We need a motor spindle for our next CNC router, the one for furniture plants cutting panels, solid wood and plastics all day. They change cutters automatically, dozens of times a shift, and wood dust gets everywhere. I want at least 10 kW continuous from 12,000 rpm up to 24,000, which is the limit marked on the cutters. The cutter can push 800 N sideways, 135 mm below the spindle face, and upcut tools pull down with up to 500 N. Holders are HSK-F63, held with at least 10 kN. Losing air or power must never drop one, and the control must know whether a holder is clamped, released or missing. Run-out at the taper: 0.003 mm at most. IP55.

It hangs nose down on the existing slide: six M8 screws, two columns 124 apart, 56 between rows, plus a lengthwise 14 mm key. Above the dust hood there's room for 155 mm across and 165 mm out from the slide. From spindle face to the top of everything, its own cable loops included, 620 mm. Keep it under 40 kg. The hood takes six M6 on a 172 mm circle. The machine offers 380 V from an inverter (up to 1,000 Hz, 35 A), 24 V for signals, air at 6 to 7 bar, and chiller water at 4 l/min, 3 bar and 20 to 25 °C if you want it. Hoses are 8 mm push-in with G1/8 threads; the plugs are MIL-DTL-5015 shell 22 for power and M23 for signals.

We'll build 400 a year. We're a machining and grinding shop with a small winding room. Two fitters assemble everything by hand, and we have no die-casting machine. Customers' mechanics must be able to change the front bearings without taking the rotor out.

## Design

## What the cutter asks for

- **Torque:** 10 kW at 12,000 rpm is 10,000 / 1,257 = 8 Nm. I rate the motor at 12 kW, or 9.5 Nm.
- **Side load:** the front bearing pair is centred 180 mm above the cutter and the rear pair 442 mm. The front carries 800 × 442 / 262 = 1,350 N and the rear 550 N.
- **Tipping the holder:** 800 N × 0.135 m = 108 Nm. A 10 kN clamp acting at the 31.5 mm radius of the face resists 315 Nm.
- **Downward pull:** 500 N must not unload the front bearings.

## Main choices

| Question | Chosen | Rejected, and why |
|---|---|---|
| Motor | Four-pole induction, 800 Hz at 24,000 rpm | Two poles need roughly twice the 7.5 mm of iron behind the slots. That adds about 15 mm to the diameter and uses all of the 155 mm width |
| Cooling | Water jacket | At 85% efficiency, 12 kW leaves about 2 kW of heat. The housing's 0.13 m² sheds about 200 W to a fan (50 W/m²K, 30 K) |
| Holder clamp | Springs through wedges | A direct 10 kN spring needs over 10 kN of release force; both pistons together give 8.85 kN at 6 bar |
| Release | Two 100 mm pistons in tandem | One gives 4.6 kN against 5.6 kN of springs. A single piston of equal area is 137 mm across and cuts into the straight drillings 67 mm from the axis |
| Bearing preload | Springs | With rigid spacing, a shaft 40 K warmer grows 262 × 11.5e-6 × 40 = 0.12 mm between the pairs and upsets the preload |

## Motor inside a 140 mm body

The rotor is 69.2 mm in diameter and 130 mm long, in a 70 mm stator bore. At 9.5 Nm the shear on its surface is about 10 kPa, modest for a water-cooled motor. Without die casting, the cage is 28 copper bars brazed to copper end rings. Steel support rings shrunk over the end rings' hubs band the cage at speed.

The stator is shrunk into a jacket with a helical channel. Two kilowatts warm 4 l/min by about 7 K. Each end of the jacket has two O-rings with a weep hole between them, so a leak shows outside before it reaches the winding.

## Bearings loaded by springs

Two 71910 hybrid bearings sit at the nose and two 7008 at the rear, rated for 32,000 and 30,000 rpm. Eight springs of 1.3 mm wire push the rear sleeve up: 8 × 14.9 N/mm × 8.5 mm = 1,013 N. Shaft growth of 0.12 mm takes only 14 N off that. With 800 N, the full side load and the downward pull together would leave the front pair 170 N short of what keeps it loaded.

The front inner rings are clamped by a nut at the nose, so the bearings come off over the nose with the rotor in place. The nut also forms the rim of the HSK face, outside 48 mm. Taper and face are ground with the shaft turning in its own bearings.

## Holding and letting go

Disc springs pull the drawbar with 3.6 kN. Its cone spreads six claws over 7° ramps, and their hooks pull on a 30° shoulder in the holder. At a friction of 0.1 (5.7°), the clamp is 3.6 / (2 × tan 12.7° × tan 35.7°) = 11.1 kN.

To release, air at 6 bar acts on 14,750 mm²: 8,850 N before seal friction. Disc and return springs resist with 4,790 + 763 N. The rod crosses a 3 mm running gap, then pushes the drawbar 6.5 mm, the last 0.35 mm knocking the holder out. The shaft first drops 0.15 mm and lands its collar on a lip in the front flange, so this force bypasses the bearings.

Two rims on the drawbar nut pass two switches. One reads clamped and one released; with no holder, neither has a rim before it. A third switch confirms that the pistons are back.

## Keeping dust out

Nothing rubs at 24,000 rpm. The nose nut runs in a labyrinth with 0.3 to 0.4 mm of radial gap, fed with seal air through the body. Gaskets and O-rings close the terminal box and the side window; the blocks of the body meet on plain clamped faces.

## Pieces and how they are made

| Pieces | Material | Process | What it asks of the shape |
|---|---|---|---|
| Housing | aluminium 6061-T6 | sawn extrusion, bored, milled, gun-drilled | one outline, straight drillings |
| Carrier, sensor block, cylinder, port plate, terminal box | aluminium 6061-T6 | milled from billet | round inside corners |
| Jacket, pistons, cap | aluminium 6061-T6 | turned | standard O-ring grooves |
| Shaft, bearing sleeve, clamping cone | 16MnCr5 | turned, case-hardened, ground | grinding reliefs or open ends |
| Front flange, bearing cover, nose nut, drawbar and its nut, piston rod | 42CrMo4 | turned; critical seats ground | seats reachable in one chucking |
| Bearing spacers, carrier liner | 100Cr6 | turned, hardened, ground | plain faces |
| Claws | tool steel S7 | investment-cast, ground as a set | open ramps |
| Stator and rotor cores | NO20; M270-35A | stamped laminations | one profile throughout |
| Cage bars; end rings | copper ETP; CuCr1Zr | sawn; turned and drilled | round bars in round holes |
| Side cover, blanking plate | aluminium 5052-H32 | laser-cut | one thickness |

Bearings, springs, rear lock nut, switches, connectors, fittings, seals and screws are bought.

## Order of assembly

1. Wind and impregnate the stator, shrink it into the jacket, slide both into the housing and leak-test.
2. Shrink the rotor onto the shaft and balance it. Record the depth of the flange's bearing bore and the height of the outer spacer under the spindle's number, for later covers. Add flange, front bearings, cover and nose nut, then slide the module in from below.
3. Draw the motor leads through the rear carrier as it goes down. Measure the preload springs at their fitted 16.5 mm and pick eight that give at least 985 N together. Fit springs, sleeve, rear bearings and lock nut. Grind taper and face.
4. Fit the spring pack from above and the claws and cone through the nose.
5. Add sensor block, switches and release cylinder, with the leads threaded through. Add the cap.
6. Connect the wiring on the open port plate, lower the terminal box, solder the receptacles and screw them down.
7. Test insulation and earth, set the switches and run in.

## Check against the brief

| Target | Verdict |
|---|---|
| 10 kW, 12,000 to 24,000 rpm, 35 A | To be tested. Estimated pull-out is 17 kW at top speed, and 12 kW draws up to 30 A |
| 800 N at the cutter | Met in the shaft: about 18 MPa of bending at the thin section behind the nose thread, or 54 MPa if the notch triples it, against well over 200 MPa of fatigue strength. Bearing life to be tested |
| 500 N downward | Met on its own, by estimate. Not shown together with the full 800 N side load: the front pair then needs at least 1,350 × tan 15° = 360 N to stay loaded. With the shaft warm the springs give 999 N; less about 110 N of hanging weight and the 500 N, about 390 N remains. Those 30 N to spare are less than bought springs may scatter, so each set of eight is measured before it goes in and must give at least 985 N cold, or 970 N warm. That limit leaves just 360 N, and nothing for friction in the sleeve or 0.1 mm of fitted length (12 N). Both must be worked out, and stronger springs chosen to cover them. This preload costs bearing heat and life, both to be tested at 24,000 rpm |
| 10 kN clamp | Met with fresh MoS₂ paste (11.1 kN). Missed when dry: at friction 0.17 it falls to 7.3 kN. The manual calls for a gauge on the clamp, and for fresh paste before it falls below 10 kN; a run of tool changes has to show how soon that is |
| No drop on lost air or power | Met; springs hold the clamp |
| Clamped, released, missing | Met by the positions of the rims; the switching points are to be tested |
| Run-out 0.003 mm | To be tested; ground to 0.002 mm |
| IP55 | To be tested, once the plain joints between the blocks have a sealant, which isn't in the model yet |
| 155 × 165 mm | Met above the hood flange: 140 × 149 mm. The flange itself is 186 mm across, to carry the hood's 172 mm circle |
| 620 mm long | Met: 523 mm to the power receptacle, about 550 mm over the cable arch |
| 40 kg | Met by estimate: 34.8 kg with a holder |
| Slide, hood, hoses, plugs | Slide (124 × 56 mm, 14 mm key), hoses and plugs met. Hood not shown: its six holes lie at 0° and ±42° on each side, not every 60°, so the buyer must confirm the angles, or the flange changes. The power plug needs the matching seven-pin insert |
| Front bearings changed with rotor in place | Partly missed: the bearings come off with the rotor in place, but the cover's spigot must be ground to suit the new set and the HSK face reground, which a customer's mechanic can't do alone. Each new set comes with a cover that we grind to that spindle's recorded sizes. Question to the buyer: may our service regrind the face, and also the taper if the new bearings take its run-out past 0.003 mm? |
| 6 bar release | Met against the springs: 8,850 N against 5,553 N. Seal friction and the knock-out force, which share the other 3,300 N, are still to be worked out |
| 400 a year, two fitters | Not shown; the hours per spindle have to be timed |

Three weak spots stay open. The claws need regular paste, or the clamp fades; even dry it resists 7.3 × 31.5 = 230 Nm of tipping, against the cutter's 108 Nm, but 10 kN without paste takes stronger disc springs or a lasting low-friction coating. The labyrinth is an open gap when seal air is off: unless the buyer can keep the air on at standstill, the nose needs a seal that closes then. The motor leads run unbroken to soldered pins, so lifting off the release unit means unsoldering them; if that doesn't suit the buyer's service, the box needs terminals.

Three points are still open, and the model that follows doesn't have the changes that they may bring. All three hold up its release to the shop, as do the open items above.

1. Measure how the clamp fades, and set the time between pastings.
2. Test the bearings' heat and life at 24,000 rpm under the preload of the stronger springs, once they are chosen.
3. Get the buyer's answer on regrinding face and taper; a no changes the nose.

design.py (build123d, millimetres) builds the pieces and their assembly, and ends with product, the parts list, where each made piece names the folder of its shop programs. Its other words: bodies: what moves as one, the first standing still; joins: how the copies of a body hold; joints: a tree, each at 0 in the pose drawn; after: joints that move first; holds_by: the pair that keeps a setting, or hand, or load; stops: copies that meet at the end of a range; followers: pushed along until they touch; springs: their two ends; order: each copy with the way it comes from, and how far; show: about six seconds of the product at work; stands: false if it is held, hung or bolted down; mounted: what a wall, door or bench holds; comes_out: pulls right out; pushed: stays until it is moved on; part_of: the larger machine; in_place: wound, tied or threaded where it sits; yearly: how many are made in a year; spec: the ratings, loads, sizes and flows of such a product; harnesses: wires and cables with their ends, holds and runs, cut to length; tolerances: datums, sizes and fits that matter, by piece. Part 1 of 3:

FILE: design.py
"""Water-cooled 12 kW router spindle with pneumatic release of HSK-F63 holders."""
from collections import namedtuple
from math import atan2, cos, degrees, dist, radians, sin, tan

from build123d import *


# A row of holes: the face they enter, its place on that axis, and their places on the other two axes.
Holes = namedtuple("Holes", "name kind face level places d depth pitch", defaults=[0])
# A turned section: outside and bore from the bottom up, as (radius, height) or (radius, height, chamfer).
Section = namedtuple("Section", "outside inside")
Thread = namedtuple("Thread", "d pitch start end")
UP = (Align.CENTER, Align.CENTER, Align.MIN)
DOWN = (Align.CENTER, Align.CENTER, Align.MAX)
CENTRE = [(0, 0)]


def polar(radius, *angles):
    return [(radius * cos(radians(a)), radius * sin(radians(a))) for a in angles]


def square(centre, width, height=None):
    return [(centre[0] + i * width / 2, centre[1] + j * (height or width) / 2) for i, j in ((-1, -1), (1, -1), (1, 1), (-1, 1))]


def rounded(centre, width, height, radius):
    return [(x, y, radius) for x, y in square(centre, width, height)]


def groove(radius, root, start, width):
    return [(radius, start), (root, start), (root, start + width), (radius, start + width)]


# The stack of blocks, from the nose up
HALF, BACK, CORNER, EDGE = 70, 78, 9.5, 0.5
OUTLINE = [(CORNER - HALF, -HALF), (HALF - CORNER, -HALF), (HALF, CORNER - HALF), (HALF, BACK), (-HALF, BACK), (-HALF, CORNER - HALF)]
COVER_H, NOSE_H, HOUSING_H, CARRIER_H, BLOCK_H, CYLINDER_H, PLATE_H, GASKET_T, BOX_H = 12, 52, 231, 28, 48, 57, 16, 1, 46
FACE_Z = 135  # gauge length of the holder
COVER_Z = FACE_Z + 6
NOSE_Z = COVER_Z + COVER_H
HOUSING_Z = NOSE_Z + NOSE_H
CARRIER_Z = HOUSING_Z + HOUSING_H
BLOCK_Z = CARRIER_Z + CARRIER_H
CYLINDER_Z = BLOCK_Z + BLOCK_H
PLATE_Z = CYLINDER_Z + CYLINDER_H
TOP_Z = PLATE_Z + PLATE_H
GASKET_FITTED = 0.85
BOX_Z = TOP_Z + GASKET_FITTED
ROOF_Z = BOX_Z + BOX_H

# Ports, G1/8 to ISO 228, and what runs through the stack
PORT_D, PORT_PITCH = 9.73, 0.907
WATER_IN, WATER_OUT, SEAL_AIR, RETURN_AIR, RELEASE_AIR = (35, -57.5), (52.5, -42), (-52.5, -42), (-35, -57.5), (0, -49)
LINES = [WATER_IN, WATER_OUT, SEAL_AIR]
PORTS = LINES + [RETURN_AIR, RELEASE_AIR]
VENT, TEST_PORT = (-65, -4.5), (-23.5, -27)
TIES = polar(64.5, -157.5, -107, -73, -27, 38, 80, 115, 158)
LINE_D, SEAT_D, SEAT_DEPTH = 6, 10, 1.15  # drillings and their O-ring seats
BLOCK_SCREWS = [(-57, -57), (57, -57), (57, 67), (-57, 67)]
DOWELS, DOWEL_DEPTH = [(0, -63), (35, 68)], 6.5  # line up carrier, sensor block and cylinder
POWER_DUCT, POWER_DUCT_D, SIGNAL_DUCT, SIGNAL_DUCT_D = (-49, 49), 16, (60, 18.5), 10
THERMISTOR_DUCT_D = 6  # goes on under the signal duct, so that no signal shares a duct with the motor leads
SEAL_ANGLE, SEAL_RUN = 210, 21.5  # the seal air crosses the flange between a hood screw and a flange screw

# Front flange with its nose; the bore takes two 71910 bearings in tandem, and the lip behind them backs the shaft during release
NOSE_R, FLANGE_R, FLANGE_T, FLANGE_FLAT = 52, 93, 10, 66
MOTOR_BORE, NOSE_TOP, NOSE_CIRCLE = 120, 64, 46
FRONT_BEARING, REAR_BEARING = (50, 72, 12, 6.35, 21), (40, 68, 15, 8.12, 17)  # 71910, 7008: bore, outside, width, ball, balls
FRONT_BEARING_Z, REAR_BEARING_Z, SPACER_H = NOSE_Z + 2, CARRIER_Z - 9, 26
SPACER_Z, NOSE_BORE_R = FRONT_BEARING_Z + FRONT_BEARING[2], FRONT_BEARING[1] / 2
ABUTMENT_Z = SPACER_Z + SPACER_H + FRONT_BEARING[2]
NOSE_SHOULDER, NOSE_SHOULDER_R, NOSE_LIP_R = ABUTMENT_Z - NOSE_Z, 33.5, 28.5
SPIGOT_R = MOTOR_BORE / 2 - 0.01
COVER_SCREWS = polar(NOSE_CIRCLE, *range(0, 360, 60))
FLANGE_SCREWS = polar(68.5, 30, 60, 120, 150, 210, 240, 300, 330)
NOSE_AIR, JACKET_PIN = [(SEAL_AIR[0] - x, SEAL_AIR[1] - y) for x, y in polar(SEAL_RUN, SEAL_ANGLE)], polar(54.3, 90)
NOSE = Section([(NOSE_R, 0, 0.5), (NOSE_R, NOSE_H - FLANGE_T), (FLANGE_R, NOSE_H - FLANGE_T, 1), (FLANGE_R, NOSE_H, 1),
                (SPIGOT_R, NOSE_H), (SPIGOT_R, NOSE_TOP, 0.5)],
               [(NOSE_BORE_R, 0, 0.5), (NOSE_BORE_R, NOSE_SHOULDER), (NOSE_SHOULDER_R, NOSE_SHOULDER), (NOSE_SHOULDER_R, NOSE_SHOULDER + 1),
                (NOSE_LIP_R, NOSE_SHOULDER + 1), (NOSE_LIP_R, NOSE_TOP)])
NOSE_HOLES = [Holes("hood screws", "tap", "+Z", NOSE_H, polar(86, -42, 0, 42, 138, 180, 222), 6, FLANGE_T, 1),
              Holes("flange screws", "drill", "+Z", NOSE_H, FLANGE_SCREWS, 6.6, FLANGE_T),
              Holes("seal air", "drill", "+Z", NOSE_H, [SEAL_AIR], 4, 6),
              Holes("O-ring seat", "flat", "+Z", NOSE_H, [SEAL_AIR], SEAT_D, SEAT_DEPTH),
              Holes("jacket pin", "ream", "+Z", NOSE_TOP, JACKET_PIN, 4, 8),
              Holes("cover screws", "tap", "-Z", 0, COVER_SCREWS, 5, 12, 0.8),
              Holes("seal air", "drill", "-Z", 0, NOSE_AIR, 5, 49)]
NOSE_CROSS = dict(reach=48, z=NOSE_H - FLANGE_T / 2, d=4.2, depth=48, plug=5)
PLUG_DEPTH = 8

# Bearing cover and labyrinth: the spigot clamps the outer rings, the groove spreads the seal air
COVER_GAP, COVER_SPIGOT = 0.1, FRONT_BEARING_Z - COVER_Z
COVER_FITTING = 0.45  # stock on the spigot's end, which is ground to give the gap over the measured bearing set
COVER_TOP = COVER_H - COVER_GAP
COVER = Section([(NOSE_R, 0, 0.5), (NOSE_R, COVER_TOP, 0.5), (NOSE_BORE_R - 0.02, COVER_TOP), (NOSE_BORE_R - 0.02, COVER_SPIGOT, 0.3)],
                [(35.4, 0, 0.3), (35.4, 3), (30.3, 3), *groove(30.3, 33.5, 5, 3), (30.3, COVER_TOP), (NOSE_SHOULDER_R, COVER_TOP),
                 (NOSE_SHOULDER_R, COVER_SPIGOT)])
COVER_HOLES = [Holes("cover screws", "drill", "-Z", 0, COVER_SCREWS, 5.5, COVER_TOP),
               Holes("screw heads", "flat", "-Z", 0, COVER_SCREWS, 9, 5.5),
               Holes("seal air", "drill", "+Z", COVER_TOP, NOSE_AIR, 3, 6.5),
               Holes("O-ring seat", "flat", "+Z", COVER_TOP, NOSE_AIR, SEAT_D, SEAT_DEPTH - COVER_GAP)]
COVER_CROSS = dict(reach=6.4, z=6.5, d=2.5, depth=21, plug=3)

# The nose nut clamps the inner rings, so that the bearings go on and off with the rotor in place. It is also the labyrinth's flinger
# and the rim of the 63 HSK face, which is ground in one with the shaft's, in its own bearings
NOSE_NUT_H, NOSE_PILOT_R, ABUTMENT_R = FRONT_BEARING_Z - FACE_Z, 24, 28
NOSE_NUT_PILOT, NOSE_NUT_THREAD = [(NOSE_PILOT_R + 0.005, 0), (NOSE_PILOT_R + 0.005, 4)], Thread(50, 1.5, 7, NOSE_NUT_H)
NOSE_NUT = Section([(31.5, 0), (31.5, 0.5), (35, 0.5, 0.3), (35, 8.5, 0.3), (30, 8.5), (30, NOSE_NUT_H - 1), (ABUTMENT_R, NOSE_NUT_H - 1),
                    (ABUTMENT_R, NOSE_NUT_H)], [*NOSE_NUT_PILOT, (25.2, 4), (25.2, 7), (25, 7), (25, NOSE_NUT_H)])
NOSE_NUT_HOLES = [Holes("pin spanner", "drill", face, float(face[0] + "35"), [(0, 4)], 4, 3.5) for face in ("+X", "-X", "+Y", "-Y")]
INNER_SPACER = Section([(ABUTMENT_R, 0), (ABUTMENT_R, SPACER_H)], [(25.02, 0), (25.02, SPACER_H, 0.5)])
OUTER_SPACER = Section([(NOSE_BORE_R - 0.03, 0), (NOSE_BORE_R - 0.03, SPACER_H)], [(32.5, 0), (32.5, SPACER_H)])

# Motor housing
NECK_D, NECK_H = 157, 21
MOUNT_Z, MOUNT_X = (37, 93, 149), 62  # six M8 screws lie in the side pockets and hold it on the slide
POCKET_W, POCKET_DEPTH, POCKET_R, POCKET_TIP, POCKET_SEAT = 20, 15, 3, 5, 60
POCKET_RAMP = (POCKET_TIP + POCKET_W / 2, POCKET_SEAT - POCKET_W / 2 - 1)
POCKET_END = rounded((POCKET_SEAT - 7, 0), 14, POCKET_W, POCKET_R)
RED_PLUGS = [(0, 136), (0, 183)]
KEYWAY, KEYWAY_DEPTH = rounded((0, 125), 14, 160, 5), 4  # for a DIN 6885 key 14 wide
SCALLOP_D, SCALLOP_W, SCALLOP_R = 40, 8, 48  # join the water drillings to the jacket
SCALLOPS = [(*polar(SCALLOP_R, degrees(atan2(y, x)))[0], z) for (x, y), z in ((WATER_IN, 42), (WATER_OUT, 194))]
WEEPS = [(0, 23), (0, 212)]  # drain the leak grooves between the jacket's paired O-rings
RELIEFS = [(MOTOR_BORE / 2 + deep, z + along) for z, half in sorted([(z, 5) for *_, z in SCALLOPS] + [(z, 2) for _, z in WEEPS])
           for deep, along in ((0, -half - 2), (1, -half), (1, half), (0, half + 2))]  # the O-rings slide past the holes uncut
HOUSING_BORE = [(MOTOR_BORE / 2, 0, 1), *RELIEFS, (MOTOR_BORE / 2, HOUSING_H, 1)]
HOUSING_HOLES = [Holes("flange screws", "tap", "-Z", 0, FLANGE_SCREWS, 6, 17, 1),
                 Holes("block screws", "tap", "+Z", HOUSING_H, BLOCK_SCREWS, 6, 17, 1),
                 Holes("water out", "drill", "+Z", HOUSING_H, [WATER_OUT], LINE_D, 44),
                 Holes("O-ring seats", "flat", "+Z", HOUSING_H, LINES, SEAT_D, SEAT_DEPTH),
                 Holes("mounting screws", "drill", "+Y", BACK, [(x, z) for x in (-MOUNT_X, MOUNT_X) for z in MOUNT_Z], 9, BACK - POCKET_SEAT),
                 Holes("weep holes", "drill", "-X", -HALF, WEEPS, 3, HALF - MOTOR_BORE / 2),
                 Holes("bracket pins", "flat", "-Y", -HALF, RED_PLUGS, 6, 6)]
HOUSING_DEEP_HOLES = [Holes("water in", "drill", "+Z", HOUSING_H, [WATER_IN], LINE_D, 196),
                      Holes("seal air", "drill", "+Z", HOUSING_H, [SEAL_AIR], LINE_D, HOUSING_H)]

# Cooling jacket: a helix between two ring channels, and two O-rings at each end
JACKET_Z, JACKET_H, JACKET_R = NOSE_Z + NOSE_TOP, 212.6, MOTOR_BORE / 2 - 0.05  # the stator's shrink fit swells it by 0.07 across
CHANNEL_ROOT, CHANNEL_W, CHANNEL_LEAD, CHANNEL_TURNS, CHANNEL_Z = 56.5, 12, 19, 8, 24
STATOR_D, STATOR_SEAT = 106, 48
JACKET_RINGS = [HOUSING_Z + z + side - JACKET_Z for _, z in WEEPS for side in (-6, 6)]
JACKET_GROOVES = sorted([(z - 2, 4, 57.6) for z in JACKET_RINGS] + [(CHANNEL_Z + k * CHANNEL_LEAD, CHANNEL_W, CHANNEL_ROOT) for k in (0, CHANNEL_TURNS)])
JACKET = Section([(JACKET_R, 0, 0.5), *[p for z, width, root in JACKET_GROOVES for p in groove(JACKET_R, root, z, width)], (JACKET_R, JACKET_H, 0.5)],
                 [(51, 0, 0.5), (51, STATOR_SEAT), (STATOR_D / 2 + 0.5, STATOR_SEAT), (STATOR_D / 2 + 0.5, STATOR_SEAT + 3),
                  (STATOR_D / 2, STATOR_SEAT + 3), (STATOR_D / 2, JACKET_H, 1)])
JACKET_HOLES = [Holes("jacket pin", "drill", "-Z", 0, JACKET_PIN, 4.3, 7)]
KEY_W, KEY_L, JACKET_KEYWAY = 2, 20, rounded((52.1, 0), 4.4, 2.2, 0.15)  # a DIN 6885 key holds the stator if heat opens its shrink fit
HELIX_ROOT, HELIX_W, HELIX_Z = CHANNEL_ROOT + 0.2, CHANNEL_W - 1, CHANNEL_Z + 0.5

# Four-pole induction motor
# Laminations and coils are drawn solid
CORE_Z, CORE_H, STATOR_BORE, AIR_GAP, STATOR_SHRINK = JACKET_Z + STATOR_SEAT, 130, 70, 0.4, 0.09
SLOTS, SLOT, SLOT_MOUTH, SLOT_COAT = 36, [(36, -1.8), (45.5, -2.6), (45.5, 2.6), (36, 1.8)], 1.8, 0.15
COIL_HEAD_D, COIL_HEAD_BORE, COIL_HEAD_H = 98, 72, 25  # the core's earth lead passes between coil head and jacket
THERMISTOR_CIRCLE, THERMISTOR_ANGLES, THERMISTOR_D, THERMISTOR_L = 46.5, (-25, -55, -85), 3, 8  # one buried in each phase
THERMISTORS, THERMISTOR_PROUD = polar(THERMISTOR_CIRCLE, *THERMISTOR_ANGLES), 0.5  # their leads start clear of the enamelled wire
ROTOR_D, ROTOR_BORE, ROTOR_SHRINK = STATOR_BORE - 2 * AIR_GAP, 46, 0.06
BAR_D, BAR_HOLE, BAR_SLIT, BAR_CIRCLE, BAR_COUNT = 4, 4.05, 1, 31.75, 28  # open slots keep the leakage low: pull-out is 17 kW at 800 Hz
END_RING_H, END_RING_T, END_RING_HUB_R, BAND_GRIP = 10, 5, 29.3, 0.06
BAR_L, BARS = CORE_H + 2 * END_RING_T, polar(BAR_CIRCLE, *[360 * k / BAR_COUNT for k in range(BAR_COUNT)])
END_RING = Section([(ROTOR_D / 2, 0), (ROTOR_D / 2, END_RING_T), (END_RING_HUB_R, END_RING_T), (END_RING_HUB_R, END_RING_H, 0.5)],
                   [(23.5, 0), (23.5, END_RING_H)])
END_RING_HOLES = [Holes("bars", "drill", "-Z", 0, BARS, BAR_HOLE, END_RING_T)]
# The rim of each support ring is shrunk over an end ring's hub, and centres and bands the cage
SUPPORT_H, BAND_Z, BAND_R = 18, END_RING_T + 0.5, END_RING_HUB_R - BAND_GRIP / 2  # balancing holes are left out
SUPPORT_RING = Section([(34, BAND_Z, 0.3), (34, SUPPORT_H, 0.5)],
                       [(BAND_R, BAND_Z, 0.3), (BAND_R, END_RING_H), (ROTOR_BORE / 2, END_RING_H, 0.5), (ROTOR_BORE / 2, SUPPORT_H, 0.5)])

# Spring pack: DIN 2093 A 28 discs in nested pairs, caught on the drawbar between seat and nut
# Two ground washers divide it and steady the drawbar in the shaft. The discs work between 600 and 1020 MPa, under their fatigue limit.
DISC_D, DISC_BORE, DISC_T, DISC_CONE, DISC_PAIRS, DISC_PACKS = 28, 14.2, 1.5, 0.355, 20, 3  # the free cone is 0.65
STACK_BORE_R, GUIDE_R, GUIDE_PLAY, DIVIDER_T = 14.2, 7, 0.015, 4  # the drawbar is the DIN 2093 guide pin: the discs' bores close as they flatten
GUIDE_BORE_R = GUIDE_R + GUIDE_PLAY  # seat, washers and nut
PACK_H = DISC_PAIRS * (2 * DISC_T + DISC_CONE)
STACK_H = DISC_PACKS * (PACK_H + DIVIDER_T) - DIVIDER_T

# Shaft: HSK-F63 socket to DIN 69893-6, taper 1:10, 38 across at 5 deep
SHAFT_L, SOCKET_DEPTH, SHOULDER, STACK_SEAT = 337, 25.5, tan(radians(30)), 92
TAPER = [(19 + (5 - depth) / 20, depth) for depth in (0, SOCKET_DEPTH - 3)]
SEAT_R = (ROTOR_BORE + ROTOR_SHRINK) / 2
RING_GRIP = 0.01  # the inner rings still grip at top speed
FRONT_R, REAR_R = (FRONT_BEARING[0] + RING_GRIP) / 2, (REAR_BEARING[0] + RING_GRIP) / 2
# The release force first pushes the shaft down against the preload springs, off its front bearings, until its collar lands on the flange's lip
LANDING_GAP, LANDING_R, LANDING_T = 0.15, 32, 8
LANDING, FRONT_SHOULDER, REAR_SHOULDER = NOSE_Z + NOSE_TOP + LANDING_GAP - FACE_Z, ABUTMENT_Z - FACE_Z, REAR_BEARING_Z - FACE_Z
SHAFT_FLATS, SHAFT_FLAT_Z, SHAFT_FLAT_H, ROTOR_SHOULDER = 50, 94, 12, CORE_Z - SUPPORT_H - FACE_Z
NOSE_PILOT, FRONT_SEAT = [(NOSE_PILOT_R, 0), (NOSE_PILOT_R, 5)], [(FRONT_R, NOSE_NUT_H), (FRONT_R, FRONT_SHOULDER - 2)]
ROTOR_SEAT, REAR_SEAT = [(SEAT_R, ROTOR_SHOULDER), (SEAT_R, REAR_SHOULDER, 0.3)], [(REAR_R, REAR_SHOULDER + 2), (REAR_R, 321)]
FRONT_THREAD, REAR_THREAD = Thread(50, 1.5, 5, 17), Thread(40, 1.5, 324, SHAFT_L)
CLAW_SHOULDER, SPACER_SEAT = [(13, 45), (16.5, 45 + 3.5 * SHOULDER)], [(13, 61), (13, 84)]
STACK_BORE = [(STACK_BORE_R, STACK_SEAT), (STACK_BORE_R, SHAFT_L)]
SHAFT = Section([*NOSE_PILOT, (25, 6), (25, 17), (23.8, 17), (23.8, NOSE_NUT_H), *FRONT_SEAT, (24.7, FRONT_SHOULDER - 2), (24.7, FRONT_SHOULDER),
                 (ABUTMENT_R, FRONT_SHOULDER), (ABUTMENT_R, LANDING), (LANDING_R, LANDING), (LANDING_R, LANDING + LANDING_T, 0.5),
                 (ABUTMENT_R, LANDING + LANDING_T), (ABUTMENT_R, ROTOR_SHOULDER), *ROTOR_SEAT, (19.7, REAR_SHOULDER), (19.7, REAR_SHOULDER + 2),
                 *REAR_SEAT, (18.8, 321), (18.8, 324), (20, 324), (20, SHAFT_L, 1)],
                [*TAPER, (18.6, SOCKET_DEPTH - 3), (18.6, SOCKET_DEPTH), (13, SOCKET_DEPTH), *CLAW_SHOULDER, (16.5, 61), *SPACER_SEAT,
                 (7.6, 84), (7.6, 88), (5.3, 88), (5.3, STACK_SEAT), *STACK_BORE])

# Clamping set, heights from the shaft face as clamped: two 7 degree ramps wedge six claws under two 30 degree shoulders
# Ramps, hooks and disc springs are fitted with MoS2 paste
DRAW_STROKE, EJECT, RUNNING_GAP = 6.5, 0.5, 3
OVERTRAVEL = 2.5  # with no holder in, the drawbar's collar rises to the seat and takes the springs' force off claws and piston rod
STROKE = DRAW_STROKE + RUNNING_GAP
CLAWS, CLAW_SLIT, CLAW_W, CLAW_TRAVEL, CLAW_SLANT, RAMP = 6, 4, 9, 2.25, 28, tan(radians(7))
HOOK_R, WEB_R, HEAD_R, FRONT_PAD_R, REAR_PAD_R, CLAW_DROP = 14.6, 12.6, 15.5, 10.6, 8.1, 2  # the head passes between drawbar and bore
CLAW_END, CLAW_SLOPE, TONGUE_W, TONGUE_H = 53, tan(radians(15)), 2.9, 2  # the spacer's hollow cone presses the claws in, and its slots space them
HOLDER_SHOULDER = [(16, 15 - 3 * SHOULDER), (13, 15)]


def on_slope(radius):
    return radius, CLAW_END - (radius - REAR_PAD_R) * CLAW_SLOPE


CLAW_HOOKS = [(r, 15 - (r - 13) * SHOULDER) for r in (HOOK_R, WEB_R)] + [(r, 45 + (r - 13) * SHOULDER) for r in (WEB_R, HEAD_R)]
FRONT_PAD, REAR_PAD = [(FRONT_PAD_R + 2.5 * RAMP, 9.5), (FRONT_PAD_R, 12)], [(REAR_PAD_R + 2.5 * RAMP, 49.5), (REAR_PAD_R, 52)]
CLAW = Section([(HOOK_R, 8.5, 2), *CLAW_HOOKS, (HEAD_R, CLAW_END + TONGUE_H)],
               [(11.8, 8.5), *FRONT_PAD, (FRONT_PAD_R, 47), *REAR_PAD, (REAR_PAD_R, CLAW_END + TONGUE_H)])
CONE_TIP, CONE_END, CONE_BORE, CONE_FLATS, CONE_FLAT_H, CONE_THREAD = -4, 59, 10.3, 18, 6, Thread(10, 1.5, 16, 44)
CONE_R, NECK_R, CONE_TAIL_R, CONE_PLUG = FRONT_PAD_R + 5.5 * RAMP, FRONT_PAD_R - CLAW_DROP, REAR_PAD_R - CLAW_DROP, Thread(12, 1.5, CONE_TIP, 9)
CONE = Section([(CONE_R, CONE_TIP, 0.5), (CONE_R, 6.5), FRONT_PAD[1], (NECK_R, 14.6), (NECK_R, 52 - (NECK_R - REAR_PAD_R) / RAMP), REAR_PAD[1],
                (CONE_TAIL_R, 54.6), (CONE_TAIL_R, CONE_END, 0.4)],  # released claws lie on neck and tail, and can't splay
               [(6, CONE_TIP), (6, CONE_PLUG.end), (5.25, CONE_PLUG.end), (5.25, 16), (5, 16), (5, 44), (CONE_BORE / 2, 44), (CONE_BORE / 2, CONE_END)])
CONE_JETS = [Holes("jets on the taper", "drill", face, float(face[0] + "11"), [(0, 13.2)], 1.5, 6.5) for face in ("+X", "-X", "+Y", "-Y")]
CLAW_SPACER_TOP, CLAW_SPRING_SEAT, TONGUE_SLOT_W, TONGUE_SLOT_TOP = 76, 64, 3, CLAW_END + TONGUE_H + 1
CLAW_SPACER = Section([(12.97, on_slope(12.6)[1]), (12.97, CLAW_SPACER_TOP, 0.5)],
                      [on_slope(12.6), on_slope(8.5), (8.5, CLAW_SPRING_SEAT), (10.25, CLAW_SPRING_SEAT), (10.25, CLAW_SPACER_TOP)])

# Drawbar
SPRING_SEAT_H, SPRING_SEAT_ROOM = 17, 14
SPRING_SEAT = Section([(STACK_BORE_R - GUIDE_PLAY, 0, 0.5), (STACK_BORE_R - GUIDE_PLAY, SPRING_SEAT_H)],
                      [(9.5, 0), (9.5, SPRING_SEAT_ROOM), (GUIDE_BORE_R, SPRING_SEAT_ROOM, 0.3), (GUIDE_BORE_R, SPRING_SEAT_H)])
STACK_Z, DRAWBAR_Z, DRAWBAR_L, DRAWBAR_BORE = FACE_Z + STACK_SEAT + SPRING_SEAT_H, FACE_Z + 29, 339, 3
COLLAR_D, COLLAR_T, COLLAR_FLATS, COLLAR_TOP = 18, 4, 15, FACE_Z + STACK_SEAT + SPRING_SEAT_ROOM - OVERTRAVEL - DRAWBAR_Z
DRAWBAR_THREADS = [Thread(10, 1.5, 0, 16), Thread(14, 1, 309, DRAWBAR_L)]
DRAWBAR_SHANK, DRAWBAR_GUIDE = [(5.1, 22), (5.1, COLLAR_TOP - COLLAR_T)], [(GUIDE_R, COLLAR_TOP), (GUIDE_R, 306)]
DRAWBAR = Section([(5, 0, 1), (5, 16), (4, 16), (4, 19), *DRAWBAR_SHANK, (COLLAR_D / 2, COLLAR_TOP - COLLAR_T), (COLLAR_D / 2, COLLAR_TOP),
                   *DRAWBAR_GUIDE, (6.3, 306), (6.3, 309), (7, 309), (7, DRAWBAR_L, 0.7)],
                  [(DRAWBAR_BORE / 2, 0), (DRAWBAR_BORE / 2, DRAWBAR_L)])
# The nut sets the spring force, and the sensors are then slid to its rims. The narrow rim covers the upper half of the "clamped" sensor,
# and leaves it with no holder in; the wide rim reaches the middle of the "released" sensor at the end of the stroke
TARGET_R, SENSOR_GAP, NUT_Z, NUT_H, NUT_SHANK, WIDE_RIM, NARROW_RIM = 22, 0.5, STACK_Z + STACK_H, 44.7, 33.2, 3, 2
NUT_THREAD = Thread(14, 1, 27, NUT_H)
DRAWBAR_NUT = Section([(STACK_BORE_R - GUIDE_PLAY, 0, 0.15), (STACK_BORE_R - GUIDE_PLAY, NUT_SHANK), (TARGET_R, NUT_SHANK),
                       *groove(TARGET_R, 17, NUT_SHANK + WIDE_RIM, NUT_H - NUT_SHANK - WIDE_RIM - NARROW_RIM), (TARGET_R, NUT_H)],
                      [(GUIDE_BORE_R, 0), (GUIDE_BORE_R, NUT_THREAD.start), (7, NUT_THREAD.start), (7, NUT_H)])
DRAWBAR_NUT_HOLES = [Holes("pin spanner", "drill", "+Z", NUT_H, polar(12, 90, 270), 4, 5)]

# Rear bearing carrier: eight springs push the sleeve up its hard liner, and preload both tandem pairs with 1000 N
CARRIER_SPIGOT, SLEEVE_D, SLEEVE_PLAY, LINER_D, LINER_SHRINK, RECESS_D, RECESS_FLOOR, SPRING_POCKET = 6, 78, 0.012, 86, 0.08, 110, 17, 12.5
PRELOAD_SPRINGS, SLEEVE_PIN = polar(50, *[22.5 + 45 * k for k in range(8)]), polar(50, 0)
LEAD_WAY_W, LEAD_WAY_TOP = 20, 13
LEAD_WAYS = {"way for the motor leads": ([(-39.5, 39.5), POWER_DUCT], LEAD_WAY_W, LEAD_WAY_TOP),  # from below: line, width, top
             "mouth for four leads side by side": (polar(51.5, 127, 143), 10, 4),
             "way for the thermistor leads": ([(50, 5), SIGNAL_DUCT], 8, LEAD_WAY_TOP)}
CARRIER_HOLES = [Holes("block screws", "drill", "+Z", CARRIER_H, BLOCK_SCREWS, 6.6, CARRIER_H),
                 Holes("water and air", "drill", "+Z", CARRIER_H, LINES, LINE_D, CARRIER_H),
                 Holes("O-ring seats", "flat", "+Z", CARRIER_H, LINES, SEAT_D, SEAT_DEPTH),
                 Holes("power duct", "drill", "+Z", CARRIER_H, [POWER_DUCT], LEAD_WAY_W, CARRIER_H - LEAD_WAY_TOP),
                 Holes("thermistor duct", "drill", "+Z", CARRIER_H, [SIGNAL_DUCT], THERMISTOR_DUCT_D, CARRIER_H - LEAD_WAY_TOP),
                 Holes("spring pockets", "flat", "+Z", RECESS_FLOOR, PRELOAD_SPRINGS, 8, SPRING_POCKET),
                 Holes("sleeve pin", "ream", "+Z", RECESS_FLOOR, SLEEVE_PIN, 4, 5.5),
                 Holes("dowels", "ream", "+Z", CARRIER_H, DOWELS, 4, DOWEL_DEPTH)]
SLEEVE_Z, SLEEVE_FLANGE, LINER_H = REAR_BEARING_Z - 4, 34, 33
LINER_COLLAR = CARRIER_Z + RECESS_FLOOR - SLEEVE_Z
LINER_FIT = [((LINER_D + LINER_SHRINK) / 2, 0, 0.5), ((LINER_D + LINER_SHRINK) / 2, LINER_COLLAR - 2)]
LINER = Section([*LINER_FIT, (42.7, LINER_COLLAR - 2), (42.7, LINER_COLLAR), (45, LINER_COLLAR), (45, LINER_H, 0.3)],
                [(SLEEVE_D / 2, 0), (SLEEVE_D / 2, LINER_H, 0.5)])
SLEEVE_FIT, SLEEVE_SEAT = [((SLEEVE_D - SLEEVE_PLAY) / 2, 0, 0.5), ((SLEEVE_D - SLEEVE_PLAY) / 2, SLEEVE_FLANGE)], [(34, 4), (34, 39, 0.5)]
SLEEVE = Section([*SLEEVE_FIT, (54, SLEEVE_FLANGE, 0.3), (54, 39, 0.3)], [(31, 0), (31, 4), *SLEEVE_SEAT])
SLEEVE_HOLES = [Holes("sleeve pin", "drill", "+Z", 39, SLEEVE_PIN, 4.5, 5)]

# Sensor block with its side cover
HATCH_W, HATCH_H, HATCH_T, HATCH_R = 74, 42, 2.5, 3.5
HATCH_SCREWS = square((0, BLOCK_H / 2), 65, 32)
CHAMBER_D, WINDOW_W, WINDOW_H, WINDOW_R, WINDOW_FLOOR = 64, 48, 36, 6.5, 44
SWITCHES = [NUT_Z - BLOCK_Z + z for z in (NUT_SHANK - DRAW_STROKE, NUT_H - NARROW_RIM)]  # released and clamped
SLIDE_T, SLIDE_SCREWS, SLIDE_TRAVEL, SLIDE_SLOT_W, SWITCH_D = 3, (-11, 11), 5, 4.5, 5  # each sensor slides along the stroke
SWITCH_WAY, SWITCH_WAY_W = [(0, SWITCHES[0] - SLIDE_TRAVEL / 2), (0, SWITCHES[1] + SLIDE_TRAVEL / 2)], 8
RETURN_SPRINGS, RETURN_POCKET = polar(41, 45, 90, 135, 225, 270, 315), 38
FOAM_W, FOAM_T, GASKET_FLOOR = 56, 1.5, HALF - HATCH_T - 1  # the cover squeezes its gasket to 1
VENT_WAY, VENT_WAY_W, VENT_WAY_DEPTH = [VENT, (-45, VENT[1])], 4, 2
CABLE_WAY, CABLE_WAY_DEPTH = [(SIGNAL_DUCT[0], 10), SIGNAL_DUCT], 12  # the sensor cables sweep through it into the signal duct
BLOCK_HOLES = [Holes("block screws", "drill", "+Z", BLOCK_H, BLOCK_SCREWS, 6.6, BLOCK_H),
               Holes("screw heads", "flat", "+Z", BLOCK_H, BLOCK_SCREWS, 11, 11),
               Holes("water and air", "drill", "+Z", BLOCK_H, LINES, LINE_D, BLOCK_H),
               Holes("O-ring seats", "flat", "+Z", BLOCK_H, LINES, SEAT_D, SEAT_DEPTH),
               Holes("power duct", "drill", "+Z", BLOCK_H, [POWER_DUCT], POWER_DUCT_D, BLOCK_H),
               Holes("thermistor duct", "flat", "-Z", 0, [SIGNAL_DUCT], THERMISTOR_DUCT_D, 12),
               Holes("tie screws", "tap", "+Z", BLOCK_H, TIES, 5, 15, 0.8),
               Holes("return springs", "flat", "+Z", BLOCK_H, RETURN_SPRINGS, 14.5, RETURN_POCKET),
               Holes("dowels", "ream", "+Z", BLOCK_H, DOWELS, 4, DOWEL_DEPTH),
               Holes("dowels", "ream", "-Z", 0, DOWELS, 4.05, DOWEL_DEPTH),
               Holes("sensor slides", "tap", "+X", WINDOW_FLOOR, [(y, z) for z in SWITCHES for y in SLIDE_SCREWS], 4, 10, 0.7),
               Holes("cover screws", "tap", "+X", HALF - HATCH_T, HATCH_SCREWS, 3, 5, 0.5)]
M3_HOLE, M3_SINK = 3.4, 6.8

# Tandem release cylinder
PISTON_D, PISTON_T, HUB_D, WALL_BOTTOM, WALL_TOP, PLATE_SPIGOT, TAIL_D = 100, 11, 32, 22, 33, 2, 14
PLATE_SPIGOT_D = PISTON_D - 0.06
HUB_GROOVE_D, HUB_GROOVE_Z, HUB_GROOVE_W = 36.2, 26, 3.2
LID_GROOVE_D, LID_GROOVE_W, LID_GROOVE_DEPTH = 108, 3, 1.5
LABEL_W, LABEL_H, LABEL_T, LABEL_R = 120, 55, 0.5, 2
RETURN_PLUG, BLEED_PLUG = (RETURN_AIR[0], 27.5), (WATER_OUT[1], 11)
CYLINDER_HOLES = [Holes("tie screws", "drill", "+Z", CYLINDER_H, TIES, 5.5, CYLINDER_H),
                  Holes("water and air", "drill", "+Z", CYLINDER_H, LINES, LINE_D, CYLINDER_H),
                  Holes("return air", "drill", "+Z", CYLINDER_H, [RETURN_AIR], LINE_D, 32),
                  Holes("return air inlet", "drill", "+Z", WALL_TOP, [(RETURN_AIR[0], -26)], 5, 8),
                  Holes("vent", "drill", "+Z", CYLINDER_H, [VENT], 5, CYLINDER_H),
                  Holes("O-ring seats", "flat", "+Z", CYLINDER_H, LINES + [RETURN_AIR], SEAT_D, SEAT_DEPTH),
                  Holes("power duct", "drill", "+Z", CYLINDER_H, [POWER_DUCT], POWER_DUCT_D, CYLINDER_H),
                  Holes("signal duct", "drill", "+Z", CYLINDER_H, [SIGNAL_DUCT], SIGNAL_DUCT_D, CYLINDER_H),
                  Holes("dowels", "ream", "-Z", 0, DOWELS, 4.05, DOWEL_DEPTH),
                  Holes("return air cross hole", "drill", "-Y", -HALF, [RETURN_PLUG], 4.2, 45),
                  Holes("plug", "tap", "-Y", -HALF, [RETURN_PLUG], 5, PLUG_DEPTH, 0.8),
                  Holes("water bleed", "drill", "+X", HALF, [BLEED_PLUG], 4.2, HALF - WATER_OUT[0]),
                  Holes("plug", "tap", "+X", HALF, [BLEED_PLUG], 5, PLUG_DEPTH, 0.8)]
PISTON_Z, HUB_L, PISTON_R, HUB_R = CYLINDER_Z + 10, 22, PISTON_D / 2 - 0.1, HUB_D / 2 - 0.08
PISTON_RIM = [(PISTON_R, 0, 0.5), *groove(PISTON_R, 47.35, 3.5, 4), (PISTON_R, PISTON_T, 0.5)]
LOWER_PISTON = Section(PISTON_RIM, [(8.03, 0, 0.8), (8.03, PISTON_T)])
PISTON_STOP = CYLINDER_Z + WALL_TOP + STROKE - PISTON_Z - PISTON_T
PISTON_THREAD = Thread(16, 1.5, 10, HUB_L + PISTON_T + 1)
UPPER_PISTON = Section([(HUB_R, 0, 1), (HUB_R, PISTON_STOP), (21, PISTON_STOP), (21, HUB_L), *[(r, z + HUB_L, *c) for r, z, *c in PISTON_RIM],
                        (9.5, HUB_L + PISTON_T), (9.5, PISTON_THREAD.end)], [(8.25, 0), (8.25, 10), (8, 10), (8, PISTON_THREAD.end)])
UPPER_PISTON_HOLES = [Holes("air to the lower piston", "drill", "-Z", 0, polar(12, 0, 180), 3.5, HUB_L + PISTON_T)]
AIR_SLOT_W, AIR_SLOT_DEPTH = 5, 2
# The rod's tip is the valve of the cleaning air: it plugs the cap's port until the pusher's ground face has landed on the drawbar
ROD_Z, ROD_L, ROD_BORE, ROD_BORE_L, TAIL_R = DRAWBAR_Z + DRAWBAR_L + RUNNING_GAP, 107, 4, 101.5, TAIL_D / 2 - 0.07
PUSHER_L, PUSHER_FLATS, PUSHER_FLAT_H, VALVE_D = PISTON_Z - ROD_Z, 21, 8, 8
ROD_THREADS, ROD_RINGS, TAIL_END, VALVE_R = [Thread(16, 1.5, 34, 59), Thread(12, 1, 91.5, 97.5)], (21.5, 76, 104.7), 89.5, VALVE_D / 2 - 0.07
ROD = Section([(12, 0, 1), (12, PUSHER_L, 0.3), (8, PUSHER_L), *groove(8, 6.55, ROD_RINGS[0] - 1.2, 2.4), *groove(8, 6.9, 31, 3), (8, 58),
               (TAIL_R, 59), *groove(TAIL_R, 5.5, ROD_RINGS[1] - 1.2, 2.4), (TAIL_R, TAIL_END), (5.3, TAIL_END), (5.3, 91.5), (6, 91.5),
               (6, 97.5, 0.7), (VALVE_R, 97.5), *groove(VALVE_R, 2.8, ROD_RINGS[2] - 1, 2), (VALVE_R, ROD_L, 0.4)],
              [(ROD_BORE / 2, 0), (ROD_BORE / 2, ROD_BORE_L), (0, ROD_BORE_L), (0, ROD_L)])
ROD_HOLES = [Holes("cleaning air inlet", "drill", "+X", VALVE_R, [(0, 99.7)], 3, 2 * VALVE_R)]
PISTON_TARGET_H, PISTON_TARGET_THREAD = 16.5, Thread(12, 1, 0, 8)
PISTON_TARGET = Section([(12, 0, 0.5), (12, PISTON_TARGET_H - 3), (19.5, PISTON_TARGET_H - 3, 0.3), (19.5, PISTON_TARGET_H, 0.3)],
                        [(6, 0), (6, PISTON_TARGET_THREAD.end), (9, PISTON_TARGET_THREAD.end), (9, PISTON_TARGET_H)])

# Round cap
CAP_R, CAP_H, CAP_FLANGE_R, CAP_FLANGE_T, CAP_SENSOR = 23.5, 39, 30, 4, (0, -15.5)
CAP_ROOF, CAP_ROOM_R, CAP_BOSS_R, CAP_BOSS_Z, CAP_PORT_DEPTH, VALVE_LEAD_IN = 9, 20.5, 8, 23, 8.5, 0.7
CAP_SCREWS = polar(26.5, *range(0, 360, 45))
CAP = Section([(CAP_FLANGE_R, 0, 0.3), (CAP_FLANGE_R, CAP_FLANGE_T, 0.3), (CAP_R, CAP_FLANGE_T), (CAP_R, CAP_H, 0.5)],
              [(22.5, 0), (22.5, SEAT_DEPTH), (CAP_ROOM_R, SEAT_DEPTH), (CAP_ROOM_R, CAP_H - CAP_ROOF), (CAP_BOSS_R, CAP_H - CAP_ROOF),
               (CAP_BOSS_R, CAP_BOSS_Z), (VALVE_D / 2, CAP_BOSS_Z, VALVE_LEAD_IN), (VALVE_D / 2, CAP_H)])
CAP_HOLES = [Holes("cap screws", "drill", "-Z", 0, CAP_SCREWS, M3_HOLE, CAP_FLANGE_T),
             Holes("valve bore", "ream", "-Z", CAP_BOSS_Z, CENTRE, VALVE_D, 6),
             Holes("cleaning air port", "tap", "+Z", CAP_H, CENTRE, PORT_D, CAP_PORT_DEPTH, PORT_PITCH),
             Holes("sensor", "tap", "+Z", CAP_H, [CAP_SENSOR], 8, CAP_ROOF, 1)]

# Terminal box, as (x, y, corner radius)
BOX = [(25, -23, 3), (69, -23, 3), (69, 60, 3), (0, 60, 9), (-8, 71, 3), (-HALF, 71, 3), (-HALF, 3, 3), (-35, 3, 3), (-7, 33, 9), (25, 33, 9)]
BOX_GASKET = [*BOX[:7], (-33, 3), (-31, 8), (-22.5, 21.5), (-9, 31), (-5, 33), (25, 33), (25, 20), (31, 10), (31, -8), (25, -18)]
BOX_ROOM = [(34, -19, 9), (65, -19, 9), (65, 52.5, 9), (-16, 52.5, 3), (-16, 67, 9), (-66, 67, 9), (-66, 7, 9), (-42, 7, 9),
            (-12, 39, 3), (34, 39, 3)]
BOX_ROOF = 11
RELIEF_D, RELIEF_H = 62, 28  # clears the cap's flange and screws
BOX_SCREWS = [(29, -19), (65, -19), (65, 56), (27, 56), (-11, 67), (-66, 67), (-66, 7), (-10.5, 35)]
POWER, POWER_FLANGE, POWER_PITCH, POWER_HOLE = (-39, 46), 41, 31.75, 30  # flange of MIL-DTL-5015 shell 22
SIGNAL, BLANK, SIGNAL_FLANGE, SIGNAL_PITCH, BLANK_T, BLANK_HOLE = (47, -7.5), (47, 26), 25, 19.8, 2, 2.9  # M23 receptacle
GLAND = (17, 46)
POWER_SCREWS, SLOTTED_SCREWS = square(POWER, POWER_PITCH), square(SIGNAL, SIGNAL_PITCH) + square(BLANK, SIGNAL_PITCH)
BOX_HOLES = [Holes("box screws", "drill", "-Z", 0, BOX_SCREWS, M3_HOLE, BOX_H / 2 + 1),
             Holes("box screws", "drill", "+Z", BOX_H, BOX_SCREWS, M3_HOLE, BOX_H / 2 + 1),
             Holes("screw heads", "flat", "+Z", BOX_H, BOX_SCREWS, 6, 4),
             Holes("power receptacle", "flat", "+Z", BOX_H, [POWER], POWER_HOLE, BOX_ROOF),
             Holes("signal receptacles", "drill", "+Z", BOX_H, [SIGNAL, BLANK], 20, BOX_ROOF),
             Holes("O-ring seats", "flat", "+Z", BOX_H, [SIGNAL, BLANK], 23.5, SEAT_DEPTH),
             Holes("gland", "tap", "+Z", BOX_H, [GLAND], 12, BOX_ROOF, 1.5),
             Holes("power screws", "tap", "+Z", BOX_H, POWER_SCREWS, 3, 7, 0.5),
             Holes("slotted screws", "tap", "+Z", BOX_H, SLOTTED_SCREWS, 2.5, 7, 0.45)]

# Port plate
GUIDE_LEAD_IN, DUCT_CHAMFER, DUCT_MOUTHS = 0.7, 1, [(POWER_DUCT, POWER_DUCT_D), (SIGNAL_DUCT, SIGNAL_DUCT_D)]
EARTHS, EARTH_ANGLES = [(-57.5, 59), (-22, 38)], (257, 227)  # earth screws of the supply and the stator, and where their lugs point
ANCHORS, ANCHOR_ANGLES = [(-45.5, 30), (60, -5), (35, 47)], (160, 90, 0)  # tie anchors of motor leads, sensor cables and loom
PLATE_HOLES = [Holes("tie screws", "drill", "+Z", PLATE_H, TIES, 5.5, PLATE_H),
               Holes("screw heads", "flat", "+Z", PLATE_H, TIES, 9, 6.5),
               Holes("ports", "tap", "+Z", PLATE_H, PORTS, PORT_D, 8.5, PORT_PITCH),
               Holes("water and air", "drill", "+Z", PLATE_H, PORTS, LINE_D, PLATE_H),
               Holes("breather seat", "flat", "+Z", PLATE_H, [VENT], 8, 6),
               Holes("breather", "tap", "+Z", PLATE_H, [VENT], 5, PLATE_H, 0.8),
               Holes("test port mouth", "flat", "+Z", PLATE_H, [TEST_PORT], 7, 4),
               Holes("test port of the release air", "tap", "+Z", PLATE_H, [TEST_PORT], 5, PLATE_H + PLATE_SPIGOT, 0.8),
               Holes("power duct", "drill", "+Z", PLATE_H, [POWER_DUCT], POWER_DUCT_D, PLATE_H),
               Holes("signal duct", "drill", "+Z", PLATE_H, [SIGNAL_DUCT], SIGNAL_DUCT_D, PLATE_H),
               Holes("cap, box and anchor screws", "tap", "+Z", PLATE_H, CAP_SCREWS + BOX_SCREWS + ANCHORS, 3, 8, 0.5),
               Holes("earth screws", "tap", "+Z", PLATE_H, EARTHS, 5, 9.5, 0.8),
               Holes("release air outlet", "flat", "-Z", -PLATE_SPIGOT, [RELEASE_AIR], 7, PLATE_SPIGOT),
               Holes("rod guide", "ream", "-Z", -PLATE_SPIGOT, CENTRE, TAIL_D, PLATE_H + PLATE_SPIGOT)]

# Outlines of recesses, plates and gaskets
HATCH_RECESS = rounded((0, BLOCK_H / 2), HATCH_W, HATCH_H, HATCH_R)
HATCH = rounded((0, BLOCK_H / 2), HATCH_W - 0.6, HATCH_H - 0.6, HATCH_R)
WINDOW = rounded((0, BLOCK_H / 2), WINDOW_W, WINDOW_H, WINDOW_R)
GASKET_SEAT = rounded((0, BLOCK_H / 2), FOAM_W, HATCH_H, HATCH_R)
COVER_GASKET = rounded((0, BLOCK_H / 2), FOAM_W - 0.2, HATCH_H - 0.2, HATCH_R)
SLIDE = rounded((0, 0), 33, 15, 2)
SLIDE_SLOTS = [rounded((y, 0), SLIDE_SLOT_W, SLIDE_SLOT_W + SLIDE_TRAVEL, 2) for y in SLIDE_SCREWS]
LABEL = rounded((0, 0), LABEL_W, LABEL_H, LABEL_R)
SIGNAL_PLATE = rounded((0, 0), SIGNAL_FLANGE, SIGNAL_FLANGE, 2)
POWER_PLATE = rounded((0, 0), POWER_FLANGE, POWER_FLANGE, 4)
POWER_GASKET = rounded((0, 0), POWER_FLANGE + 1, POWER_FLANGE + 1, 4)


def chamfered(chain, side):
    """The corners of an outside (side 1) or a bore (side -1), with the chamfers worked in."""
    ends = [(chain[0][0] - side, chain[0][1]), *chain, (chain[-1][0] - side, chain[-1][1])]
    points = []
    for before, (r, z, *size), after in zip(ends, chain, ends[2:]):
        for to_r, to_z, *_ in (before, after) if size else ():
            share = size[0] / dist((r, z), (to_r, to_z))
            points.append((r + (to_r - r) * share, z + (to_z - z) * share))
        if not size:
            points.append((r, z))
    return points


def turned(outside, inside):
    with BuildPart() as body:
        with BuildSketch(Plane.XZ):
            Polygon(*chamfered(outside, 1), *chamfered(inside, -1)[::-1], align=None)
        revolve(axis=Axis.Z)
    return body.part


def outline(corners):
    with BuildSketch() as sketch:
        Polygon(*[corner[:2] for corner in corners], align=None)
        for x, y, radius in [corner for corner in corners if len(corner) == 3]:
            fillet(sketch.vertices().sort_by_distance((x, y, 0))[0], radius)
    return sketch.sketch


def slab(corners, height, edge=0):
    with BuildPart() as body:
        extrude(outline(corners), height, dir=(0, 0, 1))
        if edge:
            chamfer(body.edges().group_by(Axis.Z)[0] + body.edges().group_by(Axis.Z)[-1], edge)
    return body.part


def mouths(row):
    """A plane at the mouth of each hole of a row, facing out of the metal."""
    axis = "XYZ".index(row.face[1])
    normal = [float(row.face[0] + "1") * (k == axis) for k in range(3)]
    return [Plane((*place[:axis], row.level, *place[axis:]), z_dir=normal) for place in row.places]


def pilot(row):
    """Diameter and depth of the drill that goes before a tap or reamer."""
    return round(row.d - (row.pitch or 0.2), 1), row.depth + (3 * row.pitch or 1)


def drill(rows):
    for row in rows:
        with Locations(*mouths(row)):
            Cylinder(row.d / 2, row.depth, align=DOWN, mode=Mode.SUBTRACT)
            if row.kind in ("tap", "ream"):
                Cylinder(pilot(row)[0] / 2, pilot(row)[1], align=DOWN, mode=Mode.SUBTRACT)


def flats(across, z, height):
    with Locations((0, 0, z)), PolarLocations(across, 2):
        Box(across, across, height, align=UP, mode=Mode.SUBTRACT)


def on_rim(reach, z):
    """The mouth of a seal air cross drilling, so far out from the drilling down the nose."""
    return Pos(*NOSE_AIR[0], z) * Rot(0, 0, SEAL_ANGLE) * Pos(reach, 0, 0) * Rot(0, 90, 0)


def cross_drill(reach, z, d, depth, plug):
    """A seal air cross drilling, tapped for its plug."""
    with Locations(on_rim(reach, z)):
        Cylinder(d / 2, depth, align=DOWN, mode=Mode.SUBTRACT)
        Cylinder(plug / 2, 1.6 * plug, align=DOWN, mode=Mode.SUBTRACT)


def make_bearing_cover():
    with BuildPart() as cover:
        add(turned(*COVER))
        drill(COVER_HOLES)
        cross_drill(**COVER_CROSS)
    return cover.part


def make_front_flange():
    with BuildPart() as flange:
        add(turned(*NOSE))
        Box(3 * FLANGE_R, 2 * FLANGE_FLAT, NOSE_TOP, align=UP, mode=Mode.INTERSECT)
        drill(NOSE_HOLES)
        cross_drill(**NOSE_CROSS)
    return flange.part


def screw_pocket():
    """A seat for a screw head, with a ramp that lets screw and key in from the front."""
    floor, (shallow, deep) = HALF - POCKET_DEPTH, POCKET_RAMP
    with BuildPart() as pocket:
        with BuildSketch(Plane.YZ.offset(floor)):
            with Locations((deep, 0)):
                Circle(POCKET_W / 2)
                Rectangle(POCKET_SEAT, POCKET_W, align=(Align.MIN, Align.CENTER))
        extrude(amount=dist((floor, deep), (HALF, shallow)), dir=(POCKET_DEPTH, shallow - deep, 0))
        with BuildSketch(Plane.YZ.offset(floor)):
            RectangleRounded(2 * POCKET_SEAT, POCKET_W, POCKET_R)
        extrude(amount=POCKET_DEPTH, mode=Mode.INTERSECT)
    return pocket.part


def make_housing():
    with BuildPart() as housing:
        add(slab(OUTLINE, HOUSING_H))
        with BuildSketch():
            Circle(NECK_D)
            Circle(NECK_D / 2, mode=Mode.SUBTRACT)
        extrude(amount=NECK_H, mode=Mode.SUBTRACT)
        add(turned([(NECK_D, 0), (NECK_D, HOUSING_H)], HOUSING_BORE), mode=Mode.INTERSECT)
        pocket = screw_pocket()
        with Locations(*[(0, 0, z) for z in MOUNT_Z]):
            add([pocket, pocket.mirror(Plane.YZ)], mode=Mode.SUBTRACT)
        with BuildSketch(Plane.XZ.offset(-BACK)):
            add(outline(KEYWAY))
        extrude(amount=KEYWAY_DEPTH, mode=Mode.SUBTRACT)
        with Locations(*SCALLOPS):
            Cylinder(SCALLOP_D / 2, SCALLOP_W, mode=Mode.SUBTRACT)
        drill(HOUSING_HOLES + HOUSING_DEEP_HOLES)
    return housing.part


def make_cooling_jacket():
    with BuildPart() as one_turn:
        with BuildLine():
            Helix(CHANNEL_LEAD, CHANNEL_LEAD, HELIX_ROOT)
        with BuildSketch(Plane.XZ):
            with Locations((HELIX_ROOT, 0)):
                Rectangle(5, HELIX_W, align=Align.MIN)
        sweep(is_frenet=True)
    with BuildPart() as jacket:
        add(turned(*JACKET))
        for turn in range(CHANNEL_TURNS):
            with Locations((0, 0, HELIX_Z + turn * CHANNEL_LEAD)):
                add(one_turn.part, mode=Mode.SUBTRACT)
        extrude(outline(JACKET_KEYWAY), JACKET_H, dir=(0, 0, 1), mode=Mode.SUBTRACT)
        drill(JACKET_HOLES)
    return jacket.part


def make_stator_core(stock=0):
    with BuildPart() as core:
        with BuildSketch():
            Circle((STATOR_D + STATOR_SHRINK) / 2 + stock)
            Circle(STATOR_BORE / 2 - stock, mode=Mode.SUBTRACT)
            with PolarLocations(0, SLOTS, 180 / SLOTS):
                Polygon(*SLOT, align=None, mode=Mode.SUBTRACT)
            with PolarLocations(STATOR_BORE / 2, SLOTS, 180 / SLOTS):
                Rectangle(4, SLOT_MOUTH, mode=Mode.SUBTRACT)
            with Locations((STATOR_D / 2, 0)):
                Rectangle(KEY_W, KEY_W, mode=Mode.SUBTRACT)
        extrude(amount=CORE_H)
    return core.part


def make_stator_winding():
    with BuildSketch() as coil_side:
        Polygon(*SLOT, align=None)
        offset(amount=-SLOT_COAT)
    with BuildPart() as winding:
        with BuildSketch():
            with PolarLocations(0, SLOTS, 180 / SLOTS):
                add(coil_side.sketch)
        extrude(amount=CORE_H)
        with BuildSketch(Plane.XY.offset(-COIL_HEAD_H), Plane.XY.offset(CORE_H)):
            Circle(COIL_HEAD_D / 2)
            Circle(COIL_HEAD_BORE / 2, mode=Mode.SUBTRACT)
        extrude(amount=COIL_HEAD_H)
        with Locations((0, 0, CORE_H + COIL_HEAD_H)), Locations(*THERMISTORS):
            Hole(THERMISTOR_D / 2, THERMISTOR_L - THERMISTOR_PROUD)
    return winding.part


def make_rotor_core(stock=0):
    with BuildPart() as core:
        with BuildSketch():
            Circle(ROTOR_D / 2 + stock)
            Circle(ROTOR_BORE / 2 - stock, mode=Mode.SUBTRACT)
            with PolarLocations(BAR_CIRCLE, BAR_COUNT):
                Circle(BAR_HOLE / 2, mode=Mode.SUBTRACT)
                Rectangle(BAR_D, BAR_SLIT, align=(Align.MIN, Align.CENTER), mode=Mode.SUBTRACT)
        extrude(amount=CORE_H)
    return core.part


def make_rotor_bar():
    with BuildPart() as bar:
        Cylinder(BAR_D / 2, BAR_L, align=UP)
    return bar.part


def drilled(section, holes):
    with BuildPart() as body:
        add(turned(*section))
        drill(holes)
    return body.part


def make_end_ring():
    return drilled(END_RING, END_RING_HOLES)


def make_support_ring():
    return turned(*SUPPORT_RING)


def make_shaft():
    with BuildPart() as shaft:
        add(turned(*SHAFT))
        flats(SHAFT_FLATS, SHAFT_FLAT_Z, SHAFT_FLAT_H)
    return shaft.part


def make_nose_nut():
    return drilled(NOSE_NUT, NOSE_NUT_HOLES)


def make_inner_spacer():
    return turned(*INNER_SPACER)


def make_outer_spacer():
    return turned(*OUTER_SPACER)
